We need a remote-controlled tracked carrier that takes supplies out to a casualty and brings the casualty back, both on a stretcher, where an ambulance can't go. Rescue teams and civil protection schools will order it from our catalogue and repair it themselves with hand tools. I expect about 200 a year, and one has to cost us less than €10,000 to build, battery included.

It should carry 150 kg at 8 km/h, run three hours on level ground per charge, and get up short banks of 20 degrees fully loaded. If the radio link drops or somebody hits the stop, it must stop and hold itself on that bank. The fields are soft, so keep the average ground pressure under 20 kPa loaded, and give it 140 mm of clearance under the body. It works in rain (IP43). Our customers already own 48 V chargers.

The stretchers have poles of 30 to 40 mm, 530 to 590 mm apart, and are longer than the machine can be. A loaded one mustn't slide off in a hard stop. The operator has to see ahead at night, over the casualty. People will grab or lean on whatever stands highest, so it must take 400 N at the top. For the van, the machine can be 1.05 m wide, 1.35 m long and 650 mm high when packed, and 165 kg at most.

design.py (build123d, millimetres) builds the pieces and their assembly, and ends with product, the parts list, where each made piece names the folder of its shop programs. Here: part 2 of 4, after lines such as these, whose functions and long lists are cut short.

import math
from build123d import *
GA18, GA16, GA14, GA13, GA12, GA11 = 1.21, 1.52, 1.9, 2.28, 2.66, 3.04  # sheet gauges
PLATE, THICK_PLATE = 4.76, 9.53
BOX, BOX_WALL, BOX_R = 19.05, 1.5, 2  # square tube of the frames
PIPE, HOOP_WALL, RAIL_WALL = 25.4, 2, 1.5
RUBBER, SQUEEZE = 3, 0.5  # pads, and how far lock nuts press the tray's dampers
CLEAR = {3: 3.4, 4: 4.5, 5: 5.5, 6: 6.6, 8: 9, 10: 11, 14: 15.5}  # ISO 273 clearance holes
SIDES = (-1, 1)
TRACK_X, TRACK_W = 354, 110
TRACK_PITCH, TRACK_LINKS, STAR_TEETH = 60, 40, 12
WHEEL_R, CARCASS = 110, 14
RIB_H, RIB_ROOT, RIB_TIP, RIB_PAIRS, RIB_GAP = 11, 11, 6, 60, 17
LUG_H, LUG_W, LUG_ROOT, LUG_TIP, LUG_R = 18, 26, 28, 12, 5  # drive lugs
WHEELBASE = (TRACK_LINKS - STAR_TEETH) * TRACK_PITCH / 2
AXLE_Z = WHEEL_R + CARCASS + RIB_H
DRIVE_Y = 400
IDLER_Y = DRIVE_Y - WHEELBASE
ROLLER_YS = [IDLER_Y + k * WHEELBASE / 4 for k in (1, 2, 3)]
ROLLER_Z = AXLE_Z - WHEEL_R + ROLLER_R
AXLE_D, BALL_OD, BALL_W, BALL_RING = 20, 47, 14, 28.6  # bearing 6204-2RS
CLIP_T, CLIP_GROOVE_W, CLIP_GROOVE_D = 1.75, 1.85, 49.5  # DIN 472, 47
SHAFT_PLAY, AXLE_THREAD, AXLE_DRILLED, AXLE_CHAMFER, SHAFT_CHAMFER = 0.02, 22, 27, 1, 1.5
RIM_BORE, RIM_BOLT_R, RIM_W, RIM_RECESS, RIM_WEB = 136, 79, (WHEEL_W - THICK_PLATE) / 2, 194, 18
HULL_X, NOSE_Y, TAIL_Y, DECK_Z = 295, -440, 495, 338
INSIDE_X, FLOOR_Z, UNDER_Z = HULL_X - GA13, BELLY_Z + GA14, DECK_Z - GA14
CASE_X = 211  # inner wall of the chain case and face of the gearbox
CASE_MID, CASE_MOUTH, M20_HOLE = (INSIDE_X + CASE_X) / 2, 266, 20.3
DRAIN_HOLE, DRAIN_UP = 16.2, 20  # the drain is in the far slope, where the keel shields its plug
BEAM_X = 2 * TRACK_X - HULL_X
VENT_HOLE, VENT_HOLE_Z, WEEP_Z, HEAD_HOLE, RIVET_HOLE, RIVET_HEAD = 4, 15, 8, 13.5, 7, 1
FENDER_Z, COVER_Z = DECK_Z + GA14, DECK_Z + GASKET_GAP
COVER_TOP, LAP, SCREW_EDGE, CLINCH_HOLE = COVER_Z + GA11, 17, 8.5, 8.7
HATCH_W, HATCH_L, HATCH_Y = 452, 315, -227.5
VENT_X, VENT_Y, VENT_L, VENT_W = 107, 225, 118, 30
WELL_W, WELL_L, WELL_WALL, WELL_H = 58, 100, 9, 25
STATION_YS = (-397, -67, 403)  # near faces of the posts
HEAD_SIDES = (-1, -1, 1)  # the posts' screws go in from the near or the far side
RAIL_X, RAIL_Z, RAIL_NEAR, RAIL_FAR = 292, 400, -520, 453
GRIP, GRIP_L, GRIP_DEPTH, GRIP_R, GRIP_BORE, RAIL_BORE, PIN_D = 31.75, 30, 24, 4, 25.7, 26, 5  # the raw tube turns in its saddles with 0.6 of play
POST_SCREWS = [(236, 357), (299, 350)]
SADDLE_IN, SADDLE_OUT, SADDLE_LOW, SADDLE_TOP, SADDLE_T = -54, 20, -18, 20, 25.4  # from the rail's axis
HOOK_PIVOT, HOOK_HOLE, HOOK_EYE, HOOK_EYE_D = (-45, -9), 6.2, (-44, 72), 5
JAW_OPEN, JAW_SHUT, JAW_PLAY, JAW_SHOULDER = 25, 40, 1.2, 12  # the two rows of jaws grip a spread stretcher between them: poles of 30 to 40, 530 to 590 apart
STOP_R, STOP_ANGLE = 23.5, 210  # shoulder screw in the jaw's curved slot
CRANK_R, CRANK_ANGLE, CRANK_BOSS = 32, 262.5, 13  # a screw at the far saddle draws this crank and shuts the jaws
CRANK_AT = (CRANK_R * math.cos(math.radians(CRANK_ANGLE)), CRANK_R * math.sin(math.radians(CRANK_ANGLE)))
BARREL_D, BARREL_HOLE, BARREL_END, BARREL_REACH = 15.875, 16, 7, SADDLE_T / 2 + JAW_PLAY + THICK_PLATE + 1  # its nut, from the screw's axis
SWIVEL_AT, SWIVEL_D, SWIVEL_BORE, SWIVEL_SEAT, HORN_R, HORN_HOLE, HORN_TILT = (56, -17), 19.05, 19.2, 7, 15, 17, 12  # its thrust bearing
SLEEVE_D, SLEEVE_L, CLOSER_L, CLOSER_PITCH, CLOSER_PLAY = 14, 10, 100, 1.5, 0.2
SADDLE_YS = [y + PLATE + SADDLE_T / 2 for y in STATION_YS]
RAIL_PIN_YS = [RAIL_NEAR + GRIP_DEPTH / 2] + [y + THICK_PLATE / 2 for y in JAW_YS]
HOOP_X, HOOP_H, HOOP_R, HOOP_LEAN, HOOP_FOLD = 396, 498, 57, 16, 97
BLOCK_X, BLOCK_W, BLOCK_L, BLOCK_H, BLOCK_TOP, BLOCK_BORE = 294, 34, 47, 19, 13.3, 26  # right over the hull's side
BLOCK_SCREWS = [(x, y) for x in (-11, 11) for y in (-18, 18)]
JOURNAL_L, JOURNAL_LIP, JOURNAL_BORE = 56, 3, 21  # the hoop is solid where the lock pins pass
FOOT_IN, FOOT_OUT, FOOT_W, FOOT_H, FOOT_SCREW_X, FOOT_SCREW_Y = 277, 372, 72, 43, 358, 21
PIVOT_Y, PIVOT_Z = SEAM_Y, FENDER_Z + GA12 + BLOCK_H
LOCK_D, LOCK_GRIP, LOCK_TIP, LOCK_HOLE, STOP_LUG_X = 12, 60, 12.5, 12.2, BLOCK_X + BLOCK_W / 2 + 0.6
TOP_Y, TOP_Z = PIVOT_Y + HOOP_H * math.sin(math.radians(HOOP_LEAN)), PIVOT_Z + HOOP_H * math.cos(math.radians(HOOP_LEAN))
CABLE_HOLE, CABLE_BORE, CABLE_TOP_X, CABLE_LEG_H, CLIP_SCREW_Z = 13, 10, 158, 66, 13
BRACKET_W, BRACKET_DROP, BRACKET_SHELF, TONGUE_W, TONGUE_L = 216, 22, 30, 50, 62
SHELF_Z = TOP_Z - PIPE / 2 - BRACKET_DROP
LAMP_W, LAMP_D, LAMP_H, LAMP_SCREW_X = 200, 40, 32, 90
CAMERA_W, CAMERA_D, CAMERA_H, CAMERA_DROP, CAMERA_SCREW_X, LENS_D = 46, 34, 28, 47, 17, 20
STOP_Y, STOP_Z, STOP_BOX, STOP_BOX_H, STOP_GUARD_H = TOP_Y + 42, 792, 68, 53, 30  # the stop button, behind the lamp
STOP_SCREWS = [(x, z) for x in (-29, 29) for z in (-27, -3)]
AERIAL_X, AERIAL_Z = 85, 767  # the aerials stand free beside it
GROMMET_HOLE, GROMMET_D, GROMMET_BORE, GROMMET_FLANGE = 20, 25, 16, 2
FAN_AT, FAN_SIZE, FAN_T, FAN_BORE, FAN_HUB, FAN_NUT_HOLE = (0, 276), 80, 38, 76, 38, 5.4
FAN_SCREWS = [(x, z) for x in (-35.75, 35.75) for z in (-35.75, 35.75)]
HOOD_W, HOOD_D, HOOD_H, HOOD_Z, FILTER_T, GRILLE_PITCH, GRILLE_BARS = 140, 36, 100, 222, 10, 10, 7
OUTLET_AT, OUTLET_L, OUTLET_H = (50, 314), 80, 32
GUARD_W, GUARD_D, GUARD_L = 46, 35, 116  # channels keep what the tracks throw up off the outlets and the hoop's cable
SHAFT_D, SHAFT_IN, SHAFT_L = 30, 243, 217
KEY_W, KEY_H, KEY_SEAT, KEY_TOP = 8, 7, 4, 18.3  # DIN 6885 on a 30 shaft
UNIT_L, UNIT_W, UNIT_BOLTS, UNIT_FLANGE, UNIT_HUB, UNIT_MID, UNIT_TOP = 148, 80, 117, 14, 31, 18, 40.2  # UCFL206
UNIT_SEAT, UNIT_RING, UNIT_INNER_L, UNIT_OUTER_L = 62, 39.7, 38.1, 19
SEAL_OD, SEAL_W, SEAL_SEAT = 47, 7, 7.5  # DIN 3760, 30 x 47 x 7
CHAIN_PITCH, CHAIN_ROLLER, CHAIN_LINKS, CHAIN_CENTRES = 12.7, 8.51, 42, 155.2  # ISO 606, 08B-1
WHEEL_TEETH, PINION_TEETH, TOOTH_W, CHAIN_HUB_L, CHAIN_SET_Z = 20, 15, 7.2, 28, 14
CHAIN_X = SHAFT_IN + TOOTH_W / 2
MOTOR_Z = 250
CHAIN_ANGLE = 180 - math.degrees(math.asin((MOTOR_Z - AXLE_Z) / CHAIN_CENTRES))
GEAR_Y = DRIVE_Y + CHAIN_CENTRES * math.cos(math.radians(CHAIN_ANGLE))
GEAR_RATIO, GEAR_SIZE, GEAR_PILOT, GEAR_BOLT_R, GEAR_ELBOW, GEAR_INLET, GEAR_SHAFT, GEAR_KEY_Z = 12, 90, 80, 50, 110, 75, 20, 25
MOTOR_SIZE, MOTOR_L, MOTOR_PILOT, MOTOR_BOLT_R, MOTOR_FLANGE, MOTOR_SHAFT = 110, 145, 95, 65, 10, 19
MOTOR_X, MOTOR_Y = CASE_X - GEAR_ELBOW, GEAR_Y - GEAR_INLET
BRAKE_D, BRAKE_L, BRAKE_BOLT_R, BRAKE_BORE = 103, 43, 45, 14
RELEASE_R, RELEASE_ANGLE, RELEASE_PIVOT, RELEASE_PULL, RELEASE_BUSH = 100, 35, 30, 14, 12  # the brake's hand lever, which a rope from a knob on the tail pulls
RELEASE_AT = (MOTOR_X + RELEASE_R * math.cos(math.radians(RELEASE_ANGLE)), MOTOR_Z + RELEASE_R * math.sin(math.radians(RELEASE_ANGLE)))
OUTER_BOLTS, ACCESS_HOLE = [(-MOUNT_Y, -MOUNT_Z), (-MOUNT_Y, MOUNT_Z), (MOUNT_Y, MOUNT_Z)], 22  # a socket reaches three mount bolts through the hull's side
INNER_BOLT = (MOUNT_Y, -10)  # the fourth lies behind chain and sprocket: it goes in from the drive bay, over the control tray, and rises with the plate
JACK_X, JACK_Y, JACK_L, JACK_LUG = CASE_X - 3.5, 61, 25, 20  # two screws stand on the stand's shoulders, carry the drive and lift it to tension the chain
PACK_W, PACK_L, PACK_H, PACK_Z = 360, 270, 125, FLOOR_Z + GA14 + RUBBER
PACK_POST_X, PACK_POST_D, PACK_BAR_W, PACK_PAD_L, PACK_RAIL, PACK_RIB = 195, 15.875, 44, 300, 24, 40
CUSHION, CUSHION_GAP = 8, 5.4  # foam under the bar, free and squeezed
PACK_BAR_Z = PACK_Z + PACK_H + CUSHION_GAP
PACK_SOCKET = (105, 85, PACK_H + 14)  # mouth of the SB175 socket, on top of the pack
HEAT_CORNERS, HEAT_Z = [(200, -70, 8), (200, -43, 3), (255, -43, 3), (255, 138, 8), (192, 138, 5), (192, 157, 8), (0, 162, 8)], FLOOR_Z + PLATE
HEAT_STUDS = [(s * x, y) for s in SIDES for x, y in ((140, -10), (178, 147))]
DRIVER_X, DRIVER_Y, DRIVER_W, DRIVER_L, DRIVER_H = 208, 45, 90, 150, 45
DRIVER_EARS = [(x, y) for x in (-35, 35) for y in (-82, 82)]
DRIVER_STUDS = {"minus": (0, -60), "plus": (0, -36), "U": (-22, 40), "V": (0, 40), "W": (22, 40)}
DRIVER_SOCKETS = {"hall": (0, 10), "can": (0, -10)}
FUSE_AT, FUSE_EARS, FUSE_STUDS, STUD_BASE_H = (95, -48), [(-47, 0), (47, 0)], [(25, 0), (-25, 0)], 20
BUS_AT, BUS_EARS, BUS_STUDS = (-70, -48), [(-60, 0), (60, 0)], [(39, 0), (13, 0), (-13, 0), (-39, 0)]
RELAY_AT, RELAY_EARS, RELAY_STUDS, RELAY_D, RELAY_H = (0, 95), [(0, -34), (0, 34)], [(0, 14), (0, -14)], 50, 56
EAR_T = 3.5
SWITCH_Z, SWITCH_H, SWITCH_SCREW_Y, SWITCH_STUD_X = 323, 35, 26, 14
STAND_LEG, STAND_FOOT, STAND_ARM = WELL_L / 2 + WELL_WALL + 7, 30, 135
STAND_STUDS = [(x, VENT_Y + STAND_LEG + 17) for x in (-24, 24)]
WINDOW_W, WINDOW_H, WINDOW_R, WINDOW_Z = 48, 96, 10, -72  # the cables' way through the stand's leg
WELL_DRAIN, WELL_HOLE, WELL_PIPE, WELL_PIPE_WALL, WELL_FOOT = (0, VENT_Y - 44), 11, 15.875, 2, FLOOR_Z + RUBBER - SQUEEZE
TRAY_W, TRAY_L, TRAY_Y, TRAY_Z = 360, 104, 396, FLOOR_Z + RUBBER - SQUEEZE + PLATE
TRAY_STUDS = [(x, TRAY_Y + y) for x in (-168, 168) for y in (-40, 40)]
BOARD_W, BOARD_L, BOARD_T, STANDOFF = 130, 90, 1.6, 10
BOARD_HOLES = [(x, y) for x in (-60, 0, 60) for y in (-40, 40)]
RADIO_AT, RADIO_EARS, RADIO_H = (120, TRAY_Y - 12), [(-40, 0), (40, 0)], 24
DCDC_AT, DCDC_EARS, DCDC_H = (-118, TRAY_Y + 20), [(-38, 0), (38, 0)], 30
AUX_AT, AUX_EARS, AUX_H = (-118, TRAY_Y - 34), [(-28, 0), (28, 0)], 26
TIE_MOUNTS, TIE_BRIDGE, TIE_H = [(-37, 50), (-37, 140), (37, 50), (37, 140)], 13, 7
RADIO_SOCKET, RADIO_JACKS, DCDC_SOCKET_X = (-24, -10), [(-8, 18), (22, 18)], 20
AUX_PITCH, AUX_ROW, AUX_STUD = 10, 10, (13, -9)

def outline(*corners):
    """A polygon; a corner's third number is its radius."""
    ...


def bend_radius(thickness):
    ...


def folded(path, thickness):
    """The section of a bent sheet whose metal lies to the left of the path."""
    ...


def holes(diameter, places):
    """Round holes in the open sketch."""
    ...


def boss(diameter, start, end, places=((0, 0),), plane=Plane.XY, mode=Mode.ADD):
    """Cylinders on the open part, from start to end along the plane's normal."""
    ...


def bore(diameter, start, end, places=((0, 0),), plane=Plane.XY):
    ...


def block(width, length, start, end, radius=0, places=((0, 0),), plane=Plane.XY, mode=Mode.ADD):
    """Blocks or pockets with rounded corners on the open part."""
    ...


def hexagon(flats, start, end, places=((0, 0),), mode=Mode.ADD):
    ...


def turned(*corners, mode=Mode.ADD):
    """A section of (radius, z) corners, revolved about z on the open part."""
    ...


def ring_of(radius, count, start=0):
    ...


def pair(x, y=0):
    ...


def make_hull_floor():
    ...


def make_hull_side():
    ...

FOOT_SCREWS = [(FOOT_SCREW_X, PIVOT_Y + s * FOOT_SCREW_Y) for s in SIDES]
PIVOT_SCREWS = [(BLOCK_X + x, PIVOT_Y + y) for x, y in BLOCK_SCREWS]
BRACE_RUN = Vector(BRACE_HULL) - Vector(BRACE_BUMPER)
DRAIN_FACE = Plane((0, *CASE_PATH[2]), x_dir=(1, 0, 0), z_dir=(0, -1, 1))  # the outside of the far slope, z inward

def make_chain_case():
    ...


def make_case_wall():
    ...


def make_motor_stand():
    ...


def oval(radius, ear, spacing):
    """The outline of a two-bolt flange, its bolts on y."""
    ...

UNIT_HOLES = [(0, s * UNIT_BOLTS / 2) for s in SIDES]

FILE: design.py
def make_clamp_hook():
    x, z = HOOK_PIVOT
    with BuildPart() as hook:
        with BuildSketch():
            with BuildLine():
                Polyline((-58, 30), (SADDLE_IN, 18), (SADDLE_IN, z))
                ThreePointArc((SADDLE_IN, z), (x, SADDLE_LOW), (-36, z))
                Line((-36, z), (-36, 22))
                ThreePointArc((-36, 22), (-47, 56), (-19, 81))
                ThreePointArc((-19, 81), (-15, 86), (-20, 90))
                ThreePointArc((-20, 90), (-54, 70), (-58, 30))
            make_face()
            holes(HOOK_HOLE, [HOOK_PIVOT])
            holes(HOOK_EYE_D, [HOOK_EYE])
        extrude(amount=THICK_PLATE / 2, both=True)
    return hook.part


JAW_HUB, JAW_LOBE = 20, 19


def jaw_travel():
    return CenterArc((0, 0), STOP_R, STOP_ANGLE - JAW_SHUT + 1, JAW_SHUT + JAW_OPEN - 2, mode=Mode.PRIVATE)  # the slot's play adds a degree each way


def jaw_outline():
    with BuildSketch(mode=Mode.PRIVATE) as shape:
        with BuildLine():
            ThreePointArc((8, 16), (22, 33), (18, 48))  # hollow, so that only the tip bears on the pole and presses it down
            ThreePointArc((18, 48), (18, 54), (24, 54))
            ThreePointArc((24, 54), (32, 30), (18, 3))
            Line((18, 3), (8, 16))
        make_face()
        Circle(JAW_HUB)
        SlotArc(jaw_travel(), JAW_LOBE)
        holes(PIPE + 0.5, [(0, 0)])
    return shape.sketch


def make_clamp_jaw():
    with BuildPart() as jaw:
        with BuildSketch():
            add(jaw_outline())
            SlotArc(jaw_travel(), CLEAR[8], mode=Mode.SUBTRACT)
        extrude(amount=THICK_PLATE / 2, both=True)
        bore(PIN_D, -STOP_R, JAW_HUB, plane=Plane.YZ)
    return jaw.part


def make_crank_jaw():
    with BuildPart() as jaw:
        with BuildSketch():
            add(jaw_outline())
            with Locations(Vector(CRANK_AT) / 2):
                SlotCenterToCenter(CRANK_R, 2 * CRANK_BOSS, rotation=CRANK_ANGLE)
            holes(PIPE + 0.5, [(0, 0)])
            holes(BARREL_HOLE, [CRANK_AT])
        extrude(amount=THICK_PLATE / 2, both=True)
        bore(PIN_D, -STOP_R - JAW_LOBE, JAW_HUB, plane=Plane.YZ)
    return jaw.part


def make_rail():
    with BuildPart() as rail:
        boss(PIPE, 0, RAIL_FAR - RAIL_NEAR)
        bore(PIPE - 2 * RAIL_WALL, 0, RAIL_FAR - RAIL_NEAR)
        bore(PIN_D, -PIPE, PIPE, [(0, y - RAIL_NEAR) for y in RAIL_PIN_YS], Plane.YZ)
    return rail.part


def make_rail_grip():
    with BuildPart() as grip:
        block(GRIP, GRIP, GRIP_DEPTH - GRIP_L, GRIP_DEPTH, GRIP_R)
        bore(GRIP_BORE, 0, GRIP_DEPTH)
        bore(PIN_D, -GRIP, GRIP, [(0, GRIP_DEPTH / 2)], Plane.YZ)
    return grip.part


# ---------------------------------------------------------------- hoop, upright about its pivot

HOOP_END, HOOP_BASE_L = BLOCK_X + JOURNAL_L / 2, 2 * BLOCK_X - JOURNAL_L


def make_hoop():
    with BuildPart() as hoop:
        with BuildLine(Plane.XZ):
            FilletPolyline((HOOP_END, 0), (HOOP_X, 0), (HOOP_X, HOOP_H), (-HOOP_X, HOOP_H), (-HOOP_X, 0), (-HOOP_END, 0), radius=HOOP_R)
        with BuildSketch(Plane.YZ.offset(HOOP_END)):
            Circle(PIPE / 2)
            Circle(PIPE / 2 - HOOP_WALL, mode=Mode.SUBTRACT)
        sweep()
        bore(CABLE_HOLE, HOOP_H - PIPE, HOOP_H, [(CABLE_TOP_X, 0)])
        bore(CABLE_HOLE, HOOP_X, HOOP_X + PIPE, [(0, CABLE_LEG_H)], Plane.YZ)
    return hoop.part


def make_hoop_base():
    with BuildPart() as base:
        boss(PIPE, 0, HOOP_BASE_L)
        bore(PIPE - 2 * HOOP_WALL, 0, HOOP_BASE_L)
        bore(VENT_HOLE, 0, PIPE, [(0, HOOP_BASE_L / 2)], Plane.YZ)  # vent
    return base.part


def make_hoop_journal():
    with BuildPart() as journal:
        Cylinder(PIPE / 2, JOURNAL_L)
        for s in SIDES:
            bore(JOURNAL_BORE, s * JOURNAL_L / 2, s * (JOURNAL_L / 2 - JOURNAL_LIP))  # a lip as thick as the tube, for the butt weld
        bore(LOCK_HOLE, -PIPE, PIPE, plane=Plane.XZ)
    return journal.part


def make_hoop_stop():
    with BuildPart() as stop:
        with BuildSketch(Plane.YZ):
            add(outline((0, 0), (-2, -15), (17, -BLOCK_H, 2), (27, -BLOCK_H, 2), (27, -7, 4), (7, 13)))
            holes(PIPE, [(0, 0)])
        extrude(amount=PLATE)
    return stop.part


def make_hoop_foot():
    with BuildPart() as foot:
        channel = folded([(-FOOT_W / 2, FOOT_H), (-FOOT_W / 2, 0), (FOOT_W / 2, 0), (FOOT_W / 2, FOOT_H)], GA12)
        extrude(Plane.YZ * channel, amount=FOOT_OUT - FOOT_IN)
        bore(CLEAR[6], 0, GA12, [(x - FOOT_IN, y - PIVOT_Y) for x, y in FOOT_SCREWS + PIVOT_SCREWS])
        bore(LOCK_D + 2, -FOOT_W, FOOT_W, [(BLOCK_X - FOOT_IN, PIVOT_Z - FENDER_Z)], Plane.XZ)  # the pin bears in the block only
    return foot.part


def make_pivot_block():
    with BuildPart() as fork:
        block(BLOCK_W, BLOCK_L, -BLOCK_H, BLOCK_TOP)
        bore(BLOCK_BORE, -BLOCK_W, BLOCK_W, plane=Plane.YZ)
        block(BLOCK_W, BLOCK_BORE, 0, BLOCK_TOP, mode=Mode.SUBTRACT)
        bore(LOCK_HOLE, -BLOCK_L, BLOCK_L, plane=Plane.XZ)
        bore(CLEAR[6], -BLOCK_H, BLOCK_TOP, BLOCK_SCREWS)
    return fork.part


def make_block_strap():
    with BuildPart() as strap:
        block(BLOCK_W, BLOCK_L, 0, PLATE, 3)
        bore(CLEAR[6], 0, PLATE, BLOCK_SCREWS)
    return strap.part


def make_device_bracket():
    with BuildPart() as bracket:
        path = [(-BRACKET_SHELF + GA14, -TONGUE_L), (-BRACKET_SHELF + GA14, 0), (GA14 / 2, 0), (GA14 / 2, BRACKET_DROP)]
        extrude(Plane.YZ * folded(path, GA14), amount=TONGUE_W / 2, both=True)
        extrude(Plane.YZ * folded([(6 - BRACKET_SHELF, 0)] + path[2:], GA14), amount=BRACKET_W / 2, both=True)
        bore(CLEAR[5], 0, GA14, pair(LAMP_SCREW_X, -BRACKET_SHELF / 2))
        bore(CLEAR[4], -GA14, GA14, [(0, CLIP_SCREW_Z)], Plane.XZ)
        bore(CLEAR[4], 0, BRACKET_SHELF, pair(CAMERA_SCREW_X, -CAMERA_DROP), Plane.XZ)
        bore(LENS_D + 1, 0, BRACKET_SHELF, [(0, -CAMERA_DROP)], Plane.XZ)
    return bracket.part


def make_stop_bracket():
    """Welded to the back of the top bar; the stop button sits on its stem and the aerials on its arms."""
    arms = AERIAL_Z - STOP_Z
    with BuildPart() as bracket:
        top = TOP_Z + GA13 / 2 - STOP_Z
        extrude(Plane.YZ * folded([(0, arms), (0, top), (TOP_Y + PIPE / 2 - STOP_Y, top)], GA13), amount=STOP_BOX / 2 + 2, both=True)
        block(2 * AERIAL_X + 20, 20, 0, GA13, 6, [(0, arms)], Plane.XZ)
        bore(CLEAR[4], 0, GA13, STOP_SCREWS, Plane.XZ)
        bore(6.5, 0, GA13, pair(AERIAL_X, arms), Plane.XZ)
    return bracket.part


def make_guard_channel():
    with BuildPart() as guard:
        extrude(Plane.YZ * folded([(-GUARD_W / 2, 0), (-GUARD_W / 2, -GUARD_D), (GUARD_W / 2, -GUARD_D), (GUARD_W / 2, 0)], GA18), amount=GUARD_L / 2, both=True)
    return guard.part


# ---------------------------------------------------------------- battery and equipment mounts

def make_battery_rail():
    """Runs from side to side, as a rib of the floor."""
    with BuildPart() as rail:
        extrude(Plane.YZ * folded([(-PACK_RAIL, 0), (0, 0), (0, PACK_RIB)], GA14), amount=INSIDE_X, both=True)
    return rail.part


def make_battery_pad():
    with BuildPart() as pad:
        block(PACK_PAD_L, PACK_RAIL - 4, 0, RUBBER, 2)
    return pad.part


def make_battery_cushion():
    with BuildPart() as cushion:
        block(PACK_PAD_L, PACK_BAR_W - 8, 0, CUSHION, 2)
    return cushion.part


def make_battery_post():
    with BuildPart() as post:
        boss(PACK_POST_D, FLOOR_Z - PACK_BAR_Z, 0)
        chamfer(post.edges().filter_by(GeomType.CIRCLE), 0.5)
        bore(8, -AXLE_THREAD, 0)
        bore(6.8, -AXLE_DRILLED, 0)
    return post.part


def make_battery_bar():
    with BuildPart() as bar:
        channel = folded([(-PACK_BAR_W / 2, 15), (-PACK_BAR_W / 2, 0), (PACK_BAR_W / 2, 0), (PACK_BAR_W / 2, 15)], GA14)
        extrude(Plane.YZ * channel, amount=PACK_POST_X + 12, both=True)
        bore(CLEAR[8], 0, GA14, pair(PACK_POST_X))
    return bar.part


def around(centre, offsets):
    return [(centre[0] + x, centre[1] + y) for x, y in offsets]


HEAT_SCREWS = [p for s in SIDES for p in around((s * DRIVER_X, DRIVER_Y), DRIVER_EARS)] + around(FUSE_AT, FUSE_EARS) + around(BUS_AT, BUS_EARS) + around(RELAY_AT, RELAY_EARS) + TIE_MOUNTS
TRAY_SCREWS = around(RADIO_AT, RADIO_EARS) + around(DCDC_AT, DCDC_EARS) + around(AUX_AT, AUX_EARS)


def make_heat_plate():
    with BuildPart() as plate:
        with BuildSketch():
            add(outline(*HEAT_CORNERS, *[(-x, y, r) for x, y, r in HEAT_CORNERS[-2::-1]]))
            with Locations(*pair(MOTOR_X + 2, 75)):
                RectangleRounded(100, 140, 10, mode=Mode.SUBTRACT)
            holes(CLEAR[6], HEAT_STUDS)
            holes(4, HEAT_SCREWS)
        extrude(amount=PLATE)
    return plate.part


def make_control_tray():
    with BuildPart() as tray:
        block(TRAY_W, TRAY_L, 0, PLATE, 8, [(0, TRAY_Y)])
        block(BOARD_W - 10, BOARD_L - 28, 0, PLATE, 10, [(0, TRAY_Y)], mode=Mode.SUBTRACT)
        bore(CLEAR[6], 0, PLATE, TRAY_STUDS)
        bore(4, 0, PLATE, TRAY_SCREWS)
        bore(3, 0, PLATE, around((0, TRAY_Y), BOARD_HOLES))
    return tray.part


def make_tray_damper():
    with BuildPart() as damper:
        boss(22, 0, RUBBER)
        bore(CLEAR[6], 0, RUBBER)
    return damper.part


def make_switch_stand():
    foot = FLOOR_Z + GA12 - SWITCH_Z
    with BuildPart() as stand:
        path = [(STAND_LEG + STAND_FOOT, foot), (STAND_LEG, foot), (STAND_LEG, 0), (-WELL_L / 2 - WELL_WALL, 0)]
        extrude(Plane.YZ * folded(path, GA12), amount=WELL_W / 2 + WELL_WALL, both=True)
        block(14, STAND_ARM, -GA12, 0, 4, [(SWITCH_STUD_X, -STAND_ARM / 2)])  # holds the main lead off the contactor's studs
        bore(33, -GA12, 0)
        bore(CLEAR[5], -GA12, 0, [(0, s * SWITCH_SCREW_Y) for s in SIDES])
        bore(CLEAR[6], foot - GA12, foot, around((0, -VENT_Y), STAND_STUDS))
        bore(WELL_HOLE, -GA12, 0, around((0, -VENT_Y), [WELL_DRAIN]))
        block(WINDOW_W, WINDOW_H, -STAND_LEG, GA12 - STAND_LEG, WINDOW_R, [(0, WINDOW_Z)], Plane.XZ, Mode.SUBTRACT)
    return stand.part


def make_well_collar():
    with BuildPart() as collar:
        block(WELL_W + 2 * WELL_WALL, WELL_L + 2 * WELL_WALL, 0, WELL_H, 14)
        block(WELL_W - 8, WELL_L, 0, WELL_H, 10, mode=Mode.SUBTRACT)
    return collar.part


def make_drain_pipe():
    """Empties the isolator's well through the belly, and props the stand against the collar's squeeze."""
    with BuildPart() as pipe:
        add(plain_ring(WELL_PIPE - 2 * WELL_PIPE_WALL, WELL_PIPE, SWITCH_Z - GA12 - WELL_FOOT))
    return pipe.part


def make_pipe_seal():
    with BuildPart() as seal:
        boss(24, 0, RUBBER)
        bore(WELL_HOLE, 0, RUBBER)
    return seal.part


def make_intake_hood():
    """Open below; the welds that shut its corners are left out."""
    half, knee = HOOD_W / 2, bend_radius(GA16) + GA16 + 1
    flat = HOOD_D - knee
    with BuildPart() as hood:
        extrude(folded([(half, 0), (half, HOOD_D), (-half, HOOD_D), (-half, 0)], GA16), amount=HOOD_H - knee, dir=UP)
        extrude(Plane.YZ * folded([(HOOD_D, 0), (HOOD_D, HOOD_H), (0, HOOD_H)], GA16), amount=half - knee, both=True)
        block(HOOD_W, flat, HOOD_H - GA16, HOOD_H, places=[(0, flat / 2)])
        block(GA16, flat, 0, HOOD_H - GA16 - 0.3, places=pair(half - GA16 / 2, flat / 2))
    return hood.part


def make_intake_filter():
    with BuildPart() as foam:
        block(HOOD_W - 2 * GA16, HOOD_D - GA16, 0, FILTER_T, 2, [(0, (HOOD_D - GA16) / 2)])
    return foam.part


def make_control_board():
    with BuildPart() as board:
        block(BOARD_W, BOARD_L, 0, BOARD_T)
        bore(3.2, 0, BOARD_T, BOARD_HOLES)
    return board.part


# ---------------------------------------------------------------- bought: tracks, bearings and drives

def on_track(distance):
    """A place on the track's inner face, x outward, so far along the cords from the sprocket's top."""
    wrap = STAR_TEETH * TRACK_PITCH / 2
    lap, along = divmod(distance, wrap + WHEELBASE)
    return Rot(0, 0, 180 * lap) * Pos(WHEELBASE / 2 - max(along - wrap, 0), 0) * Rot(0, 0, 90 - 180 * min(along / wrap, 1)) * Pos(WHEEL_R, 0)


def make_track():
    pair_pitch = TRACK_LINKS * TRACK_PITCH / RIB_PAIRS
    rib = outline((CARCASS - 1, -RIB_ROOT / 2), (CARCASS + RIB_H, -RIB_TIP / 2), (CARCASS + RIB_H, RIB_TIP / 2), (CARCASS - 1, RIB_ROOT / 2))
    lug = outline((1, -LUG_ROOT / 2), (1, LUG_ROOT / 2), (-LUG_H, LUG_TIP / 2, LUG_R), (-LUG_H, -LUG_TIP / 2, LUG_R))
    with BuildPart() as track:
        with BuildSketch(Plane.YZ.offset(-TRACK_W / 2)):
            SlotCenterToCenter(WHEELBASE, 2 * (WHEEL_R + CARCASS))
            SlotCenterToCenter(WHEELBASE, 2 * WHEEL_R, mode=Mode.SUBTRACT)
            with Locations(*[on_track((k + 0.5) * pair_pitch + s * RIB_GAP / 2) for k in range(RIB_PAIRS) for s in SIDES]):
                add(rib)
        extrude(amount=TRACK_W)
        with BuildSketch(Plane.YZ.offset(-LUG_W / 2)):
            with Locations(*[on_track(k * TRACK_PITCH) for k in range(TRACK_LINKS)]):
                add(lug)
        extrude(amount=LUG_W)
    return track.part


def plain_ring(inside, outside, height):
    with BuildPart() as ring:
        boss(outside, 0, height)
        bore(inside, 0, height)
    return ring.part


def make_bearing_inner_ring():
    return plain_ring(AXLE_D, BALL_RING, BALL_W)


def make_bearing_outer_ring():
    return plain_ring(BALL_RING + 0.1, BALL_OD, BALL_W)


def make_circlip():
    with BuildPart() as clip:
        with BuildSketch():
            Circle(CLIP_GROOVE_D / 2)
            holes(42.5, [(0.9, 0)])
            with Locations((20, 6), (20, -6)):
                Circle(3.2)
            Rectangle(CLIP_GROOVE_D, 7, align=(Align.MIN, Align.CENTER), mode=Mode.SUBTRACT)
            holes(2.5, [(20, 6.3), (20, -6.3)])
        extrude(amount=CLIP_T)
    return clip.part


def make_flange_bearing_housing():
    """With the insert's outer ring in it."""
    with BuildPart() as housing:
        extrude(oval(UNIT_W / 2, (UNIT_L - UNIT_BOLTS) / 2, UNIT_BOLTS), amount=UNIT_FLANGE)
        fillet(housing.edges().group_by(Axis.Z)[-1], 1.5)
        turned((0, UNIT_FLANGE), (UNIT_W / 2 - 2, UNIT_FLANGE), (UNIT_W / 2 - 3.5, UNIT_HUB, 2), (0, UNIT_HUB))
        boss(6, UNIT_SEAT / 2, UNIT_W / 2 + 7, [(0, 23)], Plane.YZ)  # grease nipple
        bore(UNIT_SEAT - 4, 0, UNIT_MID - UNIT_OUTER_L / 2)
        bore(UNIT_SEAT - 4, UNIT_MID + UNIT_OUTER_L / 2, UNIT_HUB)
        bore(UNIT_RING + 0.1, 0, UNIT_HUB)
        bore(16, 0, UNIT_FLANGE, UNIT_HOLES)
    return housing.part


def make_flange_bearing_ring():
    with BuildPart() as ring:
        boss(UNIT_RING, UNIT_TOP - UNIT_INNER_L, UNIT_TOP)
        bore(SHAFT_D, 0, UNIT_TOP)
        bore(6, 0, UNIT_RING, [(0, UNIT_TOP - 5)], Plane.YZ)
    return ring.part


def make_shaft_seal():
    r, out = (SHAFT_D - SHAFT_PLAY) / 2 - 0.2, SEAL_OD / 2
    with BuildPart() as seal:
        turned((r, 0), (out, 0), (out, SEAL_W), (out - 2, SEAL_W), (out - 2, 2), (r + 3, 2), (r + 3, SEAL_W - 0.5), (r + 1.5, SEAL_W - 0.5), (r, 5), (r + 1.5, 1.5), (r, 0.6))
    return seal.part


def pitch_radius(teeth):
    return CHAIN_PITCH / 2 / math.sin(math.pi / teeth)


def chain_sprocket(teeth, shaft, hub, key, key_top):
    r, seat = pitch_radius(teeth), CHAIN_ROLLER / 2 + 0.05
    flanks = outline((r - 1.8, -3.85), (r + 4, -6.2), (r + 4, 6.2), (r - 1.8, 3.85))
    with BuildPart() as sprocket:
        with BuildSketch():
            Circle(r + 2.6)
            holes(2 * seat, ring_of(r, teeth))
            with PolarLocations(0, teeth):
                add(flanks, mode=Mode.SUBTRACT)
        extrude(amount=TOOTH_W / 2, both=True)
        boss(hub, 0, CHAIN_HUB_L - TOOTH_W / 2)
        bore(shaft, -TOOTH_W, CHAIN_HUB_L)
        block(key_top, key, -TOOTH_W, CHAIN_HUB_L, places=[(key_top / 2, 0)], mode=Mode.SUBTRACT)
        bore(6, 0, hub, [(0, CHAIN_SET_Z)], Plane.YZ)
    return sprocket.part


def make_chain_wheel():
    return chain_sprocket(WHEEL_TEETH, SHAFT_D, 56, KEY_W, KEY_TOP)


def make_pinion():
    return chain_sprocket(PINION_TEETH, GEAR_SHAFT, 45, 6, 12.8)


def chain_pins():
    """The chain's pins in (y, z) from the drive shaft, whose wheel has a tooth gap straight up."""
    big, small, step = pitch_radius(WHEEL_TEETH), pitch_radius(PINION_TEETH), 360 / WHEEL_TEETH
    lean = math.degrees(math.asin((big - small) / CHAIN_CENTRES))
    run, wrap = CHAIN_CENTRES * math.cos(math.radians(lean)) / CHAIN_PITCH, PINION_TEETH * (0.5 - lean / 180)
    first = ((lean + CHAIN_ANGLE) / step + 2 * run + wrap) % 1
    pinion, pins = Vector(CHAIN_CENTRES, 0), []
    for s in (first + k for k in range(CHAIN_LINKS)):
        if s < run:
            pins.append(Vector(s * CHAIN_PITCH, big).rotate(Axis.Z, -lean))
        elif s < run + wrap:
            pins.append(pinion + Vector(0, small).rotate(Axis.Z, -lean - (s - run) * 360 / PINION_TEETH))
        elif s < 2 * run + wrap:
            pins.append(pinion + Vector((run + wrap - s) * CHAIN_PITCH, -small).rotate(Axis.Z, lean))
        else:
            pins.append(Vector(0, -big).rotate(Axis.Z, lean - (s - 2 * run - wrap) * step))
    return [p.rotate(Axis.Z, CHAIN_ANGLE) for p in pins]


def make_chain():
    pins = chain_pins()
    links = [Location((p + q) / 2, (0, 0, math.degrees(math.atan2(q.Y - p.Y, q.X - p.X)))) for p, q in zip(pins, pins[1:] + pins[:1])]
    inside, plate, height = 7.75, 1.7, 11.8
    with BuildPart() as chain:
        boss(CHAIN_ROLLER, -inside / 2, inside / 2, [(p.X, p.Y) for p in pins], Plane.YZ)
        for layer in (0, 1):  # inner, then outer plates
            for s in SIDES:
                with BuildSketch(Plane.YZ.offset(s * (inside / 2 + layer * plate))):
                    with Locations(*links[layer::2]):
                        SlotCenterToCenter(CHAIN_PITCH, height - layer)
                extrude(amount=s * plate)
    return chain.part


GEAR_INPUT = Plane((0, -GEAR_INLET, -GEAR_ELBOW), x_dir=(1, 0, 0), z_dir=(0, 1, 0))  # the motor's face on the gearbox


def make_gearbox_case():
    with BuildPart() as case:
        block(GEAR_SIZE, GEAR_SIZE, -16, 0, 6)
        boss(GEAR_PILOT, 0, 3)
        boss(GEAR_SIZE - 2, -GEAR_ELBOW, -16)
        block(GEAR_SIZE, GEAR_SIZE, -GEAR_ELBOW - GEAR_SIZE / 2, GEAR_SIZE / 2 - GEAR_ELBOW, 8)
        boss(GEAR_PILOT - 10, 0, GEAR_INLET, plane=GEAR_INPUT)
        block(MOTOR_SIZE, MOTOR_SIZE, 0, 12, 6, plane=GEAR_INPUT)
        bore(25.1, -GEAR_ELBOW - 13, 3)
        bore(70, -60, -20)
        for diameter, depth in ((MOTOR_PILOT, 3.5), (30.1, GEAR_INLET)):
            bore(diameter, 0, depth, plane=GEAR_INPUT)
        bore(50, 40, 55, plane=GEAR_INPUT)
        bore(8, -16, 0, ring_of(GEAR_BOLT_R, 4, 45))
        bore(8, 0, 12, ring_of(MOTOR_BOLT_R, 4, 45), GEAR_INPUT)
    return case.part


def make_gearbox_output():
    with BuildPart() as output:
        boss(25, -GEAR_ELBOW - 12, 4)
        boss(69, -59.9, -20.1)  # planet carrier
        boss(GEAR_SHAFT, 4, 40)
        with BuildSketch(Plane.YZ.offset(GEAR_SHAFT / 2 - 3.5)):
            with Locations((0, GEAR_KEY_Z)):
                SlotOverall(25, 6, rotation=90)
        extrude(amount=6, mode=Mode.SUBTRACT)
    return output.part

def make_gearbox_input():
    with BuildPart() as hub:
        boss(30, 5, GEAR_INLET - 13.5)
        boss(49, 40.1, 54.9)  # bevel pinion
        with BuildSketch():
            Circle(MOTOR_SHAFT / 2)
            Rectangle(MOTOR_SHAFT / 2 + 2.8, 6, align=(Align.MIN, Align.CENTER))
        extrude(amount=37, mode=Mode.SUBTRACT)
    return hub.part


def make_motor_stator():
    with BuildPart() as stator:
        block(MOTOR_SIZE, MOTOR_SIZE, -MOTOR_FLANGE, 0, 6)
        boss(MOTOR_PILOT - 0.04, 0, 3)
        boss(MOTOR_SIZE - 6, -MOTOR_L, 0)
        for z in range(-125, -20, 12):
            boss(MOTOR_SIZE, z, z + 4)  # cooling ribs
        block(36, 14, -130, -30, 3, [(0, MOTOR_SIZE / 2 - 5)])  # the leads leave here
        bore(62, 15 - MOTOR_L, -15)
        bore(20.1, -MOTOR_L, 3)
        bore(CLEAR[8], -MOTOR_FLANGE, 0, ring_of(MOTOR_BOLT_R, 4, 45))
        bore(5, -MOTOR_L, 11 - MOTOR_L, ring_of(BRAKE_BOLT_R, 3, 90))
    return stator.part


def make_motor_rotor():
    with BuildPart() as rotor:
        boss(61, 15.1 - MOTOR_L, -15.1)
        boss(20, -MOTOR_L - 1, 5)
        boss(MOTOR_SHAFT, 5, 35)
        block(5, 6, 8, 33, places=[(MOTOR_SHAFT / 2, 0)])  # its keys come fitted
        boss(BRAKE_BORE, -MOTOR_L - 22, -MOTOR_L)
        block(4, 5, -MOTOR_L - 20, -MOTOR_L - 3, places=[(BRAKE_BORE / 2, 0)])
    return rotor.part


def make_brake_body():
    with BuildPart() as body:
        boss(BRAKE_D, -BRAKE_L, 0)
        chamfer(body.edges().group_by(Axis.Z)[0], 1.5)
        bore(78, -14.2, -5.8)
        bore(31, -BRAKE_L, 0)
        bore(CLEAR[5], -BRAKE_L, 0, ring_of(BRAKE_BOLT_R, 3, 90))
        for angle in (RELEASE_ANGLE, -RELEASE_ANGLE, 180 + RELEASE_ANGLE, 180 - RELEASE_ANGLE):  # the lever fits to the left or to the right
            bore(6.1, BRAKE_D / 2 - 3, BRAKE_D, [(0, -RELEASE_PIVOT)], Plane.YZ.rotated((0, 0, angle)))
    return body.part


def make_brake_disc():
    with BuildPart() as disc:
        boss(77, -14, -6)
        boss(28, -21, -1)
        bore(BRAKE_BORE, -21, 0)
        block(4.6, 5, -21, 0, places=[(BRAKE_BORE / 2, 0)], mode=Mode.SUBTRACT)
    return disc.part


def make_brake_lever():
    """A stirrup round the brake; its pivots lie on y."""
    inside = BRAKE_D / 2 + 2
    with BuildPart() as lever:
        boss(2 * inside + 6, -6, 6)
        bore(2 * inside, -6, 6)
        split(bisect_by=Plane.YZ.offset(-6))
        boss(8, inside + 1, RELEASE_R + 5, plane=Plane.YZ)
        bore(2, -6, 6, [(RELEASE_R, 0)])
        for s in SIDES:
            boss(6, s * (BRAKE_D / 2 - 2.9), s * (inside + 1), plane=Plane.XZ)
    return lever.part


def make_release_bush():
    with BuildPart() as bush:
        add(panel_fitting(12, RELEASE_BUSH, 18, 6))
        bore(6.1, -RELEASE_BUSH, 6)
    return bush.part


RELEASE_END = RELEASE_BUSH + RELEASE_PULL + 4


def make_release_knob():
    with BuildPart() as knob:
        turned((0, -RELEASE_END), (4.5, -RELEASE_END), (4.5, 4 - RELEASE_END), (3, 4 - RELEASE_END), (3, 6), (6, 6), (6, 20), (14, 20, 1), (14, 28, 3), (0, 28))
    return knob.part


def make_key(width, height, length):
    with BuildPart() as key:
        with BuildSketch(Plane.YZ):
            SlotOverall(length, width, rotation=90)
        extrude(amount=height)
    return key.part


# ---------------------------------------------------------------- bought: electrics

def studs(thread, height, places):
    """Terminal studs with their nuts, which leave room for a ring lug."""
    boss(thread, height, height + 1.6 * thread + 2, places)
    hexagon(1.6 * thread, height + 2.5, height + 2.5 + 0.8 * thread, places)


def make_battery():
    x, y, z = PACK_SOCKET
    with BuildPart() as pack:
        block(PACK_W, PACK_L, 0, PACK_H, 8)
        for s in SIDES:  # folding handles
            block(130, 56, PACK_H, PACK_H + 9, 16, [(0, s * 85)])
            block(110, 36, PACK_H + 2, PACK_H + 9, 8, [(0, s * 85)], mode=Mode.SUBTRACT)
        block(36, 58, z - 14, z + 14, places=[(x - 18, y)])
        for s in SIDES:
            block(22, 26.2, z - 12.7, z + 12.7, places=[(x - 11, y + s * 14.1)], mode=Mode.SUBTRACT)  # the two poles of the SB175 socket
            block(20, 14, z - 1.5, z + 1.5, places=[(x - 12, y + s * 13)])
    return pack.part


def make_motor_controller():
    with BuildPart() as unit:
        block(DRIVER_W, DRIVER_L + 26, 0, EAR_T, 5)
        block(DRIVER_W, DRIVER_L, 0, DRIVER_H, 5)
        block(8, 5, 8, DRIVER_H, places=[(s * DRIVER_W / 2, y) for s in SIDES for y in range(-60, 61, 12)], mode=Mode.SUBTRACT)  # fins
        studs(6, DRIVER_H, DRIVER_STUDS.values())
        for name, width in (("hall", 17.7), ("can", 10.2)):
            block(width, 6.1, DRIVER_H - 5.2, DRIVER_H, places=[DRIVER_SOCKETS[name]], mode=Mode.SUBTRACT)  # JST XH
        bore(CLEAR[4], 0, EAR_T, DRIVER_EARS)
    return unit.part


def make_main_fuse():
    with BuildPart() as holder:
        block(106, 28, 0, EAR_T, 5)
        block(80, 28, 0, STUD_BASE_H, 4)
        block(28, 18, STUD_BASE_H, STUD_BASE_H + 10, 2)
        studs(8, STUD_BASE_H, FUSE_STUDS)
        bore(CLEAR[4], 0, EAR_T, FUSE_EARS)
    return holder.part


def make_minus_bar():
    with BuildPart() as bar:
        block(132, 24, 0, EAR_T, 5)
        block(106, 24, 0, STUD_BASE_H, 4)
        studs(8, STUD_BASE_H, BUS_STUDS)
        bore(CLEAR[4], 0, EAR_T, BUS_EARS)
    return bar.part


def make_contactor():
    with BuildPart() as relay:
        block(24, 80, 0, EAR_T, 8)
        boss(RELAY_D, 0, RELAY_H)
        block(40, 3, RELAY_H, RELAY_H + 14)  # barrier between the studs
        studs(8, RELAY_H, RELAY_STUDS)
        bore(CLEAR[4], 0, EAR_T, RELAY_EARS)
    return relay.part


def make_isolator():
    with BuildPart() as switch:
        block(52, 66, -SWITCH_H, 0, 8)
        boss(32, 0, 6)
        bore(12.1, -10, 6)
        bore(24.2, -14.1, -9.9)
        bore(5, -10, 0, [(0, s * SWITCH_SCREW_Y) for s in SIDES])
        boss(8, -SWITCH_H - 15, -SWITCH_H, pair(SWITCH_STUD_X))
        hexagon(13, -SWITCH_H - 9, -SWITCH_H - 2.5, pair(SWITCH_STUD_X))
    return switch.part


def make_isolator_knob():
    with BuildPart() as knob:
        boss(24, -14, -10)  # its cam keeps it in the housing
        boss(12, -10, 6.1)
        boss(30, 6.1, 8)
        block(10, 29, 8, 18, 4)
    return knob.part


def make_converter():
    with BuildPart() as unit:
        block(86, 24, 0, EAR_T, 5)
        block(64, 56, 0, DCDC_H, 3)
        block(64, 3, DCDC_H - 6, DCDC_H, places=[(0, y) for y in (-22, -15, 15, 22)], mode=Mode.SUBTRACT)  # fins
        block(8.3, 8.9, DCDC_H - 7.2, DCDC_H, places=[(DCDC_SOCKET_X, 0)], mode=Mode.SUBTRACT)  # JST VH, out
        block(12.3, 8.9, DCDC_H - 7.2, DCDC_H, places=[(-DCDC_SOCKET_X, 0)], mode=Mode.SUBTRACT)  # JST VH, in
        bore(CLEAR[4], 0, EAR_T, DCDC_EARS)
    return unit.part


def make_fuse_block():
    with BuildPart() as unit:
        block(66, 16, 0, EAR_T, 5)
        block(44, 30, 0, AUX_H, 3)
        block(19, 5, AUX_H, AUX_H + 6, 1, pair(10.5))  # two blade fuses
        bore(5, AUX_H - 10, AUX_H, [(-AUX_PITCH, -AUX_ROW)] + [((k - 1.5) * AUX_PITCH, AUX_ROW) for k in range(4)])  # spring terminals
        studs(6, AUX_H, [AUX_STUD])
        bore(CLEAR[4], 0, EAR_T, AUX_EARS)
    return unit.part


def make_radio():
    with BuildPart() as unit:
        block(90, 24, 0, EAR_T, 5)
        block(68, 60, 0, RADIO_H, 4)
        block(6.1, 17.7, RADIO_H - 5.2, RADIO_H, places=[RADIO_SOCKET], mode=Mode.SUBTRACT)  # JST XH
        bore(8.2, RADIO_H - 4.2, RADIO_H, RADIO_JACKS)
        boss(6.35, RADIO_H - 4.2, RADIO_H, RADIO_JACKS)  # SMA
        bore(CLEAR[4], 0, EAR_T, RADIO_EARS)
    return unit.part


def make_aerial():
    """On a threaded stud, its stub along y."""
    with BuildPart() as aerial:
        boss(6.35, -10, 0)
        hexagon(11, 0, 3)
        boss(10, 3, 22)
        boss(12, 8, -75, [(0, 20)], Plane.XZ)
        fillet(aerial.edges().group_by(Axis.Y)[-1], 4)
    return aerial.part


STOP_THREADS = [(x, -z) for x, z in STOP_SCREWS]


def make_stop_button():
    with BuildPart() as station:
        block(STOP_BOX, STOP_BOX, 0, STOP_BOX_H, 6)
        fillet(station.edges().group_by(Axis.Z)[-1], 1.5)
        boss(64, STOP_BOX_H, STOP_BOX_H + STOP_GUARD_H)  # the collar keeps branches off the head
        bore(58, STOP_BOX_H, STOP_BOX_H + STOP_GUARD_H)
        boss(29.5, STOP_BOX_H, STOP_BOX_H + 11)
        bore(18.2, STOP_BOX_H + 5, STOP_BOX_H + 11)
        bore(4, 0, 9, STOP_THREADS)
    return station.part


def make_stop_head():
    with BuildPart() as head:
        turned((0, 10), (9, 10), (9, 20), (20, 20, 1.5), (20, 39, 9), (0, 39))
    return head.part


def panel_fitting(thread, depth, head, height):
    with BuildPart() as fitting:
        turned((0, -depth), (thread / 2, -depth), (thread / 2, 0), (head / 2, 0), (head / 2, height, 2), (0, height))
    return fitting.part


def make_charging_socket():
    return panel_fitting(20, 20, 28, 18)


def make_pilot_lamp():
    return panel_fitting(12, 18, 16, 4)


def make_breather():
    return panel_fitting(12, 10, 17, 7)


def make_drain_plug():
    with BuildPart() as plug:
        add(panel_fitting(16, 8, 21, 4))
        hexagon(8, -3, 4, mode=Mode.SUBTRACT)
    return plug.part


def make_vent_membrane():
    with BuildPart() as patch:
        block(VENT_L + 14, VENT_W + 14, -0.3, 0, 12)
    return patch.part


def make_outlet_mesh():
    with BuildPart() as patch:
        block(OUTLET_L + 16, OUTLET_H + 10, 0, 0.5, 8)  # the weave is left out
    return patch.part


def make_fan_frame():
    """Blows toward +z."""
    with BuildPart() as frame:
        block(FAN_SIZE, FAN_SIZE, 0, FAN_T, 4)
        bore(FAN_BORE, 0, FAN_T)
        block(FAN_BORE + 1, 3, FAN_T - 4, FAN_T)
        block(3, FAN_BORE + 1, FAN_T - 4, FAN_T)
        boss(FAN_HUB, FAN_T - 4, FAN_T)
        boss(8, 20, FAN_T)
        boss(24, 10, 20)  # stator
        bore(CLEAR[4], 0, FAN_T, FAN_SCREWS)
    return frame.part


def make_fan_rotor():
    with BuildPart() as rotor:
        boss(FAN_HUB, 3, FAN_T - 5)
        with PolarLocations(FAN_HUB / 2 - 3, 5), Locations(Pos(0, 0, 18) * Rot(50, 0, 0)):
            Box(19.5, 28, 1.5, align=(Align.MIN, Align.CENTER, Align.CENTER))
        bore(8.1, 20, FAN_T)
        bore(24.2, 9.9, 20.1)
    return rotor.part


def make_window_trim():
    with BuildPart() as trim:
        for z in (-1.5, GA12):
            block(WINDOW_W + 10, WINDOW_H + 10, z, z + 1.5, WINDOW_R + 5)
        block(WINDOW_W, WINDOW_H, 0, GA12, WINDOW_R)
        block(WINDOW_W - 3, WINDOW_H - 3, -1.5, GA12 + 1.5, WINDOW_R - 1.5, mode=Mode.SUBTRACT)
    return trim.part


def make_cable_gland():
    with BuildPart() as gland:
        turned((0, -9), (10, -9), (10, 0), (11, 0), (11, 26, 4), (0, 26))
        hexagon(24, 0, 5)
        hexagon(24, 8, 19)
        bore(CABLE_BORE, -9, 26)  # the four holes of its insert are drawn as one
    return gland.part


def make_grommet():
    with BuildPart() as grommet:
        with Locations((0, 0, GROMMET_FLANGE / 2), (0, 0, -GA14 - GROMMET_FLANGE / 2)):
            Cylinder(GROMMET_D / 2, GROMMET_FLANGE)
        fillet(grommet.edges(), 0.4 * GROMMET_FLANGE)
        boss(GROMMET_HOLE, -GA14, 0)
        bore(GROMMET_BORE, -GA14 - GROMMET_FLANGE, GROMMET_FLANGE)
        fillet(grommet.edges(Select.LAST).filter_by(GeomType.CIRCLE), 0.2 * GROMMET_FLANGE)
    return grommet.part


def make_tube_bush():
    with BuildPart() as bush:
        turned((CABLE_BORE / 2, -4), (CABLE_HOLE / 2 + 0.2, -4), (CABLE_HOLE / 2 + 0.2, 0), (8, 0), (8, 1.5, 1), (CABLE_BORE / 2, 1.5))
    return bush.part


def make_tie_mount():
    with BuildPart() as mount:
        block(10, 26, 0, EAR_T, 2, [(0, 7)])
        block(10, 11, 0, TIE_H, 1, [(0, TIE_BRIDGE)])
        block(10, 5, 2.5, 5, places=[(0, TIE_BRIDGE)], mode=Mode.SUBTRACT)
        bore(CLEAR[4], 0, EAR_T)
    return mount.part


def make_tie_base():
    with BuildPart() as base:
        block(25, 25, 0, 2, 2)
        block(10, 11, 0, TIE_H, 1)
        block(10, 5, 2.5, 5, mode=Mode.SUBTRACT)
    return base.part


def make_lamp_bar():
    """Its front lies on y = 0; the lenses face the bumper, on both sides of the bracket's tongue."""
    with BuildPart() as lamp:
        block(LAMP_D, LAMP_H, -LAMP_W / 2, LAMP_W / 2, 4, [(LAMP_D / 2, -LAMP_H / 2)], Plane.YZ)
        block(6, 2.5, 6 - LAMP_W / 2, LAMP_W / 2 - 6, 0, [(LAMP_D, z) for z in (-9, -16, -23)], Plane.YZ, Mode.SUBTRACT)  # fins
        bore(20, -2, 0, [(s * x, -LAMP_H / 2) for s in SIDES for x in (38, 61, 84)], Plane.XZ)
        bore(5, -11, 0, pair(LAMP_SCREW_X, LAMP_SCREW_Y))
    return lamp.part


LAMP_FRONT = GA14 + 1 - BRACKET_SHELF
LAMP_SCREW_Y = -BRACKET_SHELF / 2 - LAMP_FRONT


def make_camera():
    """Its front lies on z = 0, and the lens looks through the bracket's tongue."""
    with BuildPart() as camera:
        block(CAMERA_W, CAMERA_H, 0, CAMERA_D, 6)
        boss(LENS_D, -6, 0)
        bore(15, -6, -4)
        bore(4, 0, 9, pair(CAMERA_SCREW_X))
    return camera.part


# ---------------------------------------------------------------- bought: fasteners

def shank(d, length):
    turned((0, 0), (d / 2, 0), (d / 2, 0.5 - length), (d / 2 - 0.5, -length), (0, -length))


def make_hex_bolt(d, length):
    flats, height = {6: (10, 4), 8: (13, 5.3), 10: (16, 6.4), 14: (21, 8.8)}[d]
    with BuildPart() as bolt:
        hexagon(flats, 0, height)
        turned((flats / 2, height), (flats, height), (flats, height - 0.3 * flats), mode=Mode.SUBTRACT)
        shank(d, length)
    return bolt.part


def make_cap_screw(d, length):
    head, key = {3: (5.5, 2.5), 4: (7, 3), 5: (8.5, 4), 6: (10, 5), 8: (13, 6)}[d]
    with BuildPart() as screw:
        boss(head, 0, d)
        chamfer(screw.edges().group_by(Axis.Z)[-1], d / 12)
        hexagon(key, 0.45 * d, d, mode=Mode.SUBTRACT)
        shank(d, length)
    return screw.part


def make_button_screw(d, length):
    head, key = {4: (7.6, 2.5), 5: (9.5, 3), 6: (10.5, 4), 8: (14, 5)}[d]
    with BuildPart() as screw:
        turned((0, 0), (head / 2, 0), (head / 2, 0.55 * d, 0.45 * d), (0, 0.55 * d))
        hexagon(key, 0.2 * d, d, mode=Mode.SUBTRACT)
        shank(d, length)
    return screw.part


def make_flange_bolt():
    with BuildPart() as bolt:
        turned((0, 0), (9, 0), (9, 1.2), (6, 2.6), (0, 2.6))
        hexagon(13, 0, 8.1)
        shank(8, 16)
    return bolt.part


def make_rivet_nut():
    """As set, with its collar behind the tube's wall."""
    with BuildPart() as nut:
        boss(10, 0, RIVET_HEAD)
        boss(RIVET_HOLE, -9, 0)
        boss(9.4, -BOX_WALL - 1.3, -BOX_WALL)
        bore(5, -9, 0)
        bore(5.6, -3.5, RIVET_HEAD)
    return nut.part


def make_set_screw(length):
    with BuildPart() as screw:
        shank(6, length)
        hexagon(3, -2.5, 0, mode=Mode.SUBTRACT)
    return screw.part


def make_shoulder_screw():
    with BuildPart() as screw:
        boss(13, JAW_SHOULDER, JAW_SHOULDER + 5.5)
        hexagon(4, JAW_SHOULDER + 2.2, JAW_SHOULDER + 5.5, mode=Mode.SUBTRACT)
        boss(8, 0, JAW_SHOULDER)
        shank(6, 11)
    return screw.part


def make_clamp_lever():
    with BuildPart() as lever:
        turned((0, 0), (5, 0), (5, 4), (7, 4), (6.2, 20, 1), (0, 20))
        extrude(Plane.XZ * outline((0, 10), (45, 24, 2), (45, 30, 2), (0, 17)), amount=4.3, both=True)
        bore(6, 0, 12)
    return lever.part


def make_closing_screw():
    """A star knob DIN 6336 on its stud."""
    with BuildPart() as knob:
        with BuildSketch(Plane.XY.offset(17)) as star:
            Circle(25)
            holes(15, ring_of(28, 7))
            fillet(star.vertices(), 3)
        extrude(amount=15)
        fillet(knob.edges().group_by(Axis.Z)[-1], 2.5)
        boss(18, 0, 17)
        shank(10, CLOSER_L)
    return knob.part


def make_nut(d, flats, height, collar=0):
    with BuildPart() as nut:
        hexagon(flats, 0, height)
        if collar:
            boss(0.9 * flats, height, height + collar)
        bore(d, 0, height + collar)
    return nut.part


def make_clinch_nut(d=6):
    body, height, hole = {4: (7.9, 2, FAN_NUT_HOLE), 6: (11, 4, CLINCH_HOLE)}[d]
    with BuildPart() as nut:
        boss(body, 0, height)
        boss(hole, -0.9, 0)
        bore(d, -0.9, height)
    return nut.part


def make_clinch_stud():
    with BuildPart() as stud:
        boss(6, 0, 18)
        chamfer(stud.edges().group_by(Axis.Z)[-1], 0.6)
    return stud.part


def make_standoff():
    with BuildPart() as standoff:
        hexagon(5.5, 0, STANDOFF)
        bore(3, STANDOFF - 7, STANDOFF)
        shank(3, 6)
    return standoff.part


def make_spring_pin(length):
    with BuildPart() as pin:
        Cylinder(PIN_D / 2, length)
        Hole(PIN_D / 2 - 1)
        block(0.5, PIN_D, -length, length, places=[(0, -PIN_D / 2)], mode=Mode.SUBTRACT)
    return pin.part


def make_lock_pin():
    with BuildPart() as pin:
        shank(LOCK_D, LOCK_GRIP + LOCK_TIP)
        boss(17, 0, 3)
        block(6, 10, 3, 14, 1)
        bore(4.6, LOCK_D / 2 - 2, LOCK_D, [(0, -LOCK_GRIP - 2.5)], Plane.XZ)
        with Locations(Pos(0, 2.5 - LOCK_D / 2, -LOCK_GRIP - 2.5) * Rot(0, 0, 90)):
            Sphere(2.5)  # the sprung ball stands out 0.9 behind the block; drawn pressed in
        with Locations(Pos(0, 0, 25.6) * Rot(90, 0, 0)):
            Torus(14.85, 1.15)  # pull ring
    return pin.part


def make_square_plug():
    with BuildPart() as plug:
        block(BOX, BOX, 0, 3, BOX_R)
        block(BOX - 2 * BOX_WALL + 0.04, BOX - 2 * BOX_WALL + 0.04, -12, 0, 1)
        block(12, 12, -12, 0, 1, mode=Mode.SUBTRACT)
    return plug.part


def make_round_plug():
    with BuildPart() as plug:
        boss(PIPE, 0, 3)
        boss(PIPE - 2 * RAIL_WALL + 0.04, -10, 0)
        bore(18, -10, 0)
    return plug.part


def make_access_plug():
    r = ACCESS_HOLE / 2
    with BuildPart() as plug:
        turned((0, 1.5), (r + 3, 1.5, 1), (r + 3, 0), (r, 0), (r, -GA13), (r + 1.5, -GA13), (r, -GA13 - 2), (r - 2, -GA13 - 2), (r - 2, 0), (0, 0))
    return plug.part


# ---------------------------------------------------------------- places

UP, DOWN, NEAR, FAR = (0, 0, 1), (0, 0, -1), (0, -1, 0), (0, 1, 0)
COPIES = {}


def at(origin, z=UP, x=(1, 0, 0)):
    return Plane(origin, x_dir=x, z_dir=z).location


def across(places, way=1, x=UP):
    """Left, then right: z points outward (way 1) or inward."""
    return [at((s * p[0], p[1], p[2]), (s * way, 0, 0), x) for s in SIDES for p in places]


def mirrored(places, z=UP, x=(1, 0, 0)):
    return [at((s * p[0], p[1], p[2]), z, x) for s in SIDES for p in places]


def walls(x, thickness, y=0, z=0):
    """A lengthwise plate on each side, its inner face at x."""
    return [Pos(-x - thickness, y, z), Pos(x, y, z)]


def level(places, z, way=UP):
    return [at((x, y, z), way) for x, y in places]


def on_rails(ys):
    return [at((s * RAIL_X, y, RAIL_Z), (0, -s, 0), (s, 0, 0)) for s in SIDES for y in ys]


def on_wheels(offset, wheels, way=1):
    """Inboard and outboard of each wheel's middle, z pointing away from it (way 1) or toward it."""
    return [at((s * (TRACK_X + e * offset), y, z), (s * e * way, 0, 0), UP) for s in SIDES for y, z in wheels for e in SIDES]


def on_mounts(way):
    """Left, then right: the seats of the mount bolts' heads (way 1) or of their nuts, the inner bolt's last."""
    seats = [(*p, way) for p in OUTER_BOLTS] + [(*INNER_BOLT, -way)]
    return [at((s * (CASE_X + e * PLATE), GEAR_Y + y, MOTOR_Z + z), (s * e, 0, 0), UP) for s in SIDES for y, z, e in seats]


def on_panel(places, y, way):
    return [at((x, y, z), way) for x, z in places]


def placed(name, piece, places):
    COPIES[name] = [f"{name}-{k + 1}" for k in range(len(places))]
    return [place * piece for place in places]


ROLLERS, IDLERS = [(y, ROLLER_Z) for y in ROLLER_YS], [(IDLER_Y, AXLE_Z)]
DRIVE = (DRIVE_Y, AXLE_Z)
UNIT_BOLT_YS = [DRIVE_Y + y for _, y in UNIT_HOLES]
UNIT_XS = (HULL_X, BEAM_X + GA13)
PINION_GAP = (max(chain_pins(), key=lambda p: p.Y) - Vector(GEAR_Y - DRIVE_Y, MOTOR_Z - AXLE_Z)).normalized()
PINION_KEY = (0, PINION_GAP.X, PINION_GAP.Y)
HOOP_AT = Pos(0, PIVOT_Y, PIVOT_Z) * Rot(-HOOP_LEAN, 0, 0)
BRACE_RUNS = [Vector(s * BRACE_RUN.X, BRACE_RUN.Y, BRACE_RUN.Z).normalized() for s in SIDES]
CAMERA_Y, CAMERA_Z = TOP_Y - BRACKET_SHELF + GA14, SHELF_Z - CAMERA_DROP
POST_BOLTS = [((s * x, y + PLATE, z), Vector(0, e, 0)) for s in SIDES for y, e in zip(STATION_YS, HEAD_SIDES) for x, z in POST_SCREWS]
HOOK_X, HOOK_Z, HOOK_FACES = RAIL_X + HOOK_PIVOT[0], RAIL_Z + HOOK_PIVOT[1], [y + SADDLE_T / 2 + THICK_PLATE for y in SADDLE_YS]
CLOSER_RUN = Vector(SWIVEL_AT) - Vector(CRANK_AT)
CLOSERS = [(Vector(s * (RAIL_X + SWIVEL_AT[0]), SADDLE_YS[2], RAIL_Z + SWIVEL_AT[1]), Vector(s * CLOSER_RUN.X, 0, CLOSER_RUN.Y).normalized()) for s in SIDES]  # swivel, and the way to the knob
RIM_BOLTS, RIM_FACE = around(DRIVE, ring_of(RIM_BOLT_R, 4, 45)), THICK_PLATE / 2 + RIM_WEB
TAIL_IN, NOSE_IN = TAIL_Y - GA14, NOSE_Y + GA14
BRAKE_LEVERS = [at((s * MOTOR_X, MOTOR_Y - MOTOR_L - RELEASE_PIVOT, MOTOR_Z), FAR, (s * (RELEASE_AT[0] - MOTOR_X), 0, RELEASE_AT[1] - MOTOR_Z)) for s in SIDES]

if __name__ == "__main__":
    outputs = across([(CASE_X, GEAR_Y, MOTOR_Z)], 1, PINION_KEY)
    pinions = across([(CHAIN_X, GEAR_Y, MOTOR_Z)], -1, PINION_KEY)
    motors = [at((s * MOTOR_X, MOTOR_Y, MOTOR_Z), FAR, (0, 0, s)) for s in SIDES]
    brakes = [motor * Pos(0, 0, -MOTOR_L) for motor in motors]
    pack_edges = [at((0, HATCH_Y + s * (PACK_L / 2 + GA14 + 0.5), FLOOR_Z), UP, (s, 0, 0)) for s in SIDES]
    drains = [DRAIN_FACE.location * Pos(s * CASE_MID, DRAIN_UP) for s in SIDES]
    jacks = [(JACK_X, GEAR_Y + e * JACK_Y) for e in SIDES]
    assembly = Compound(children=[
        *placed("Hull floor", make_hull_floor(), [Pos()]),  # Hull floor
        *placed("Hull side", make_hull_side(), walls(INSIDE_X, GA13)),  # Hull side
        *placed("Chain case", make_chain_case(), mirrored([(CASE_MID, 0, 0)])),  # Chain case
        *placed("Case wall", make_case_wall(), walls(CASE_X - GA14, GA14)),  # Case wall
        *placed("Motor stand", make_motor_stand(), walls(CASE_X - PLATE, PLATE, GEAR_Y, MOTOR_Z)),  # Motor stand
        *placed("Mount nut", make_nut(8, 14, 6.5), on_mounts(-1)),  # Mount nut
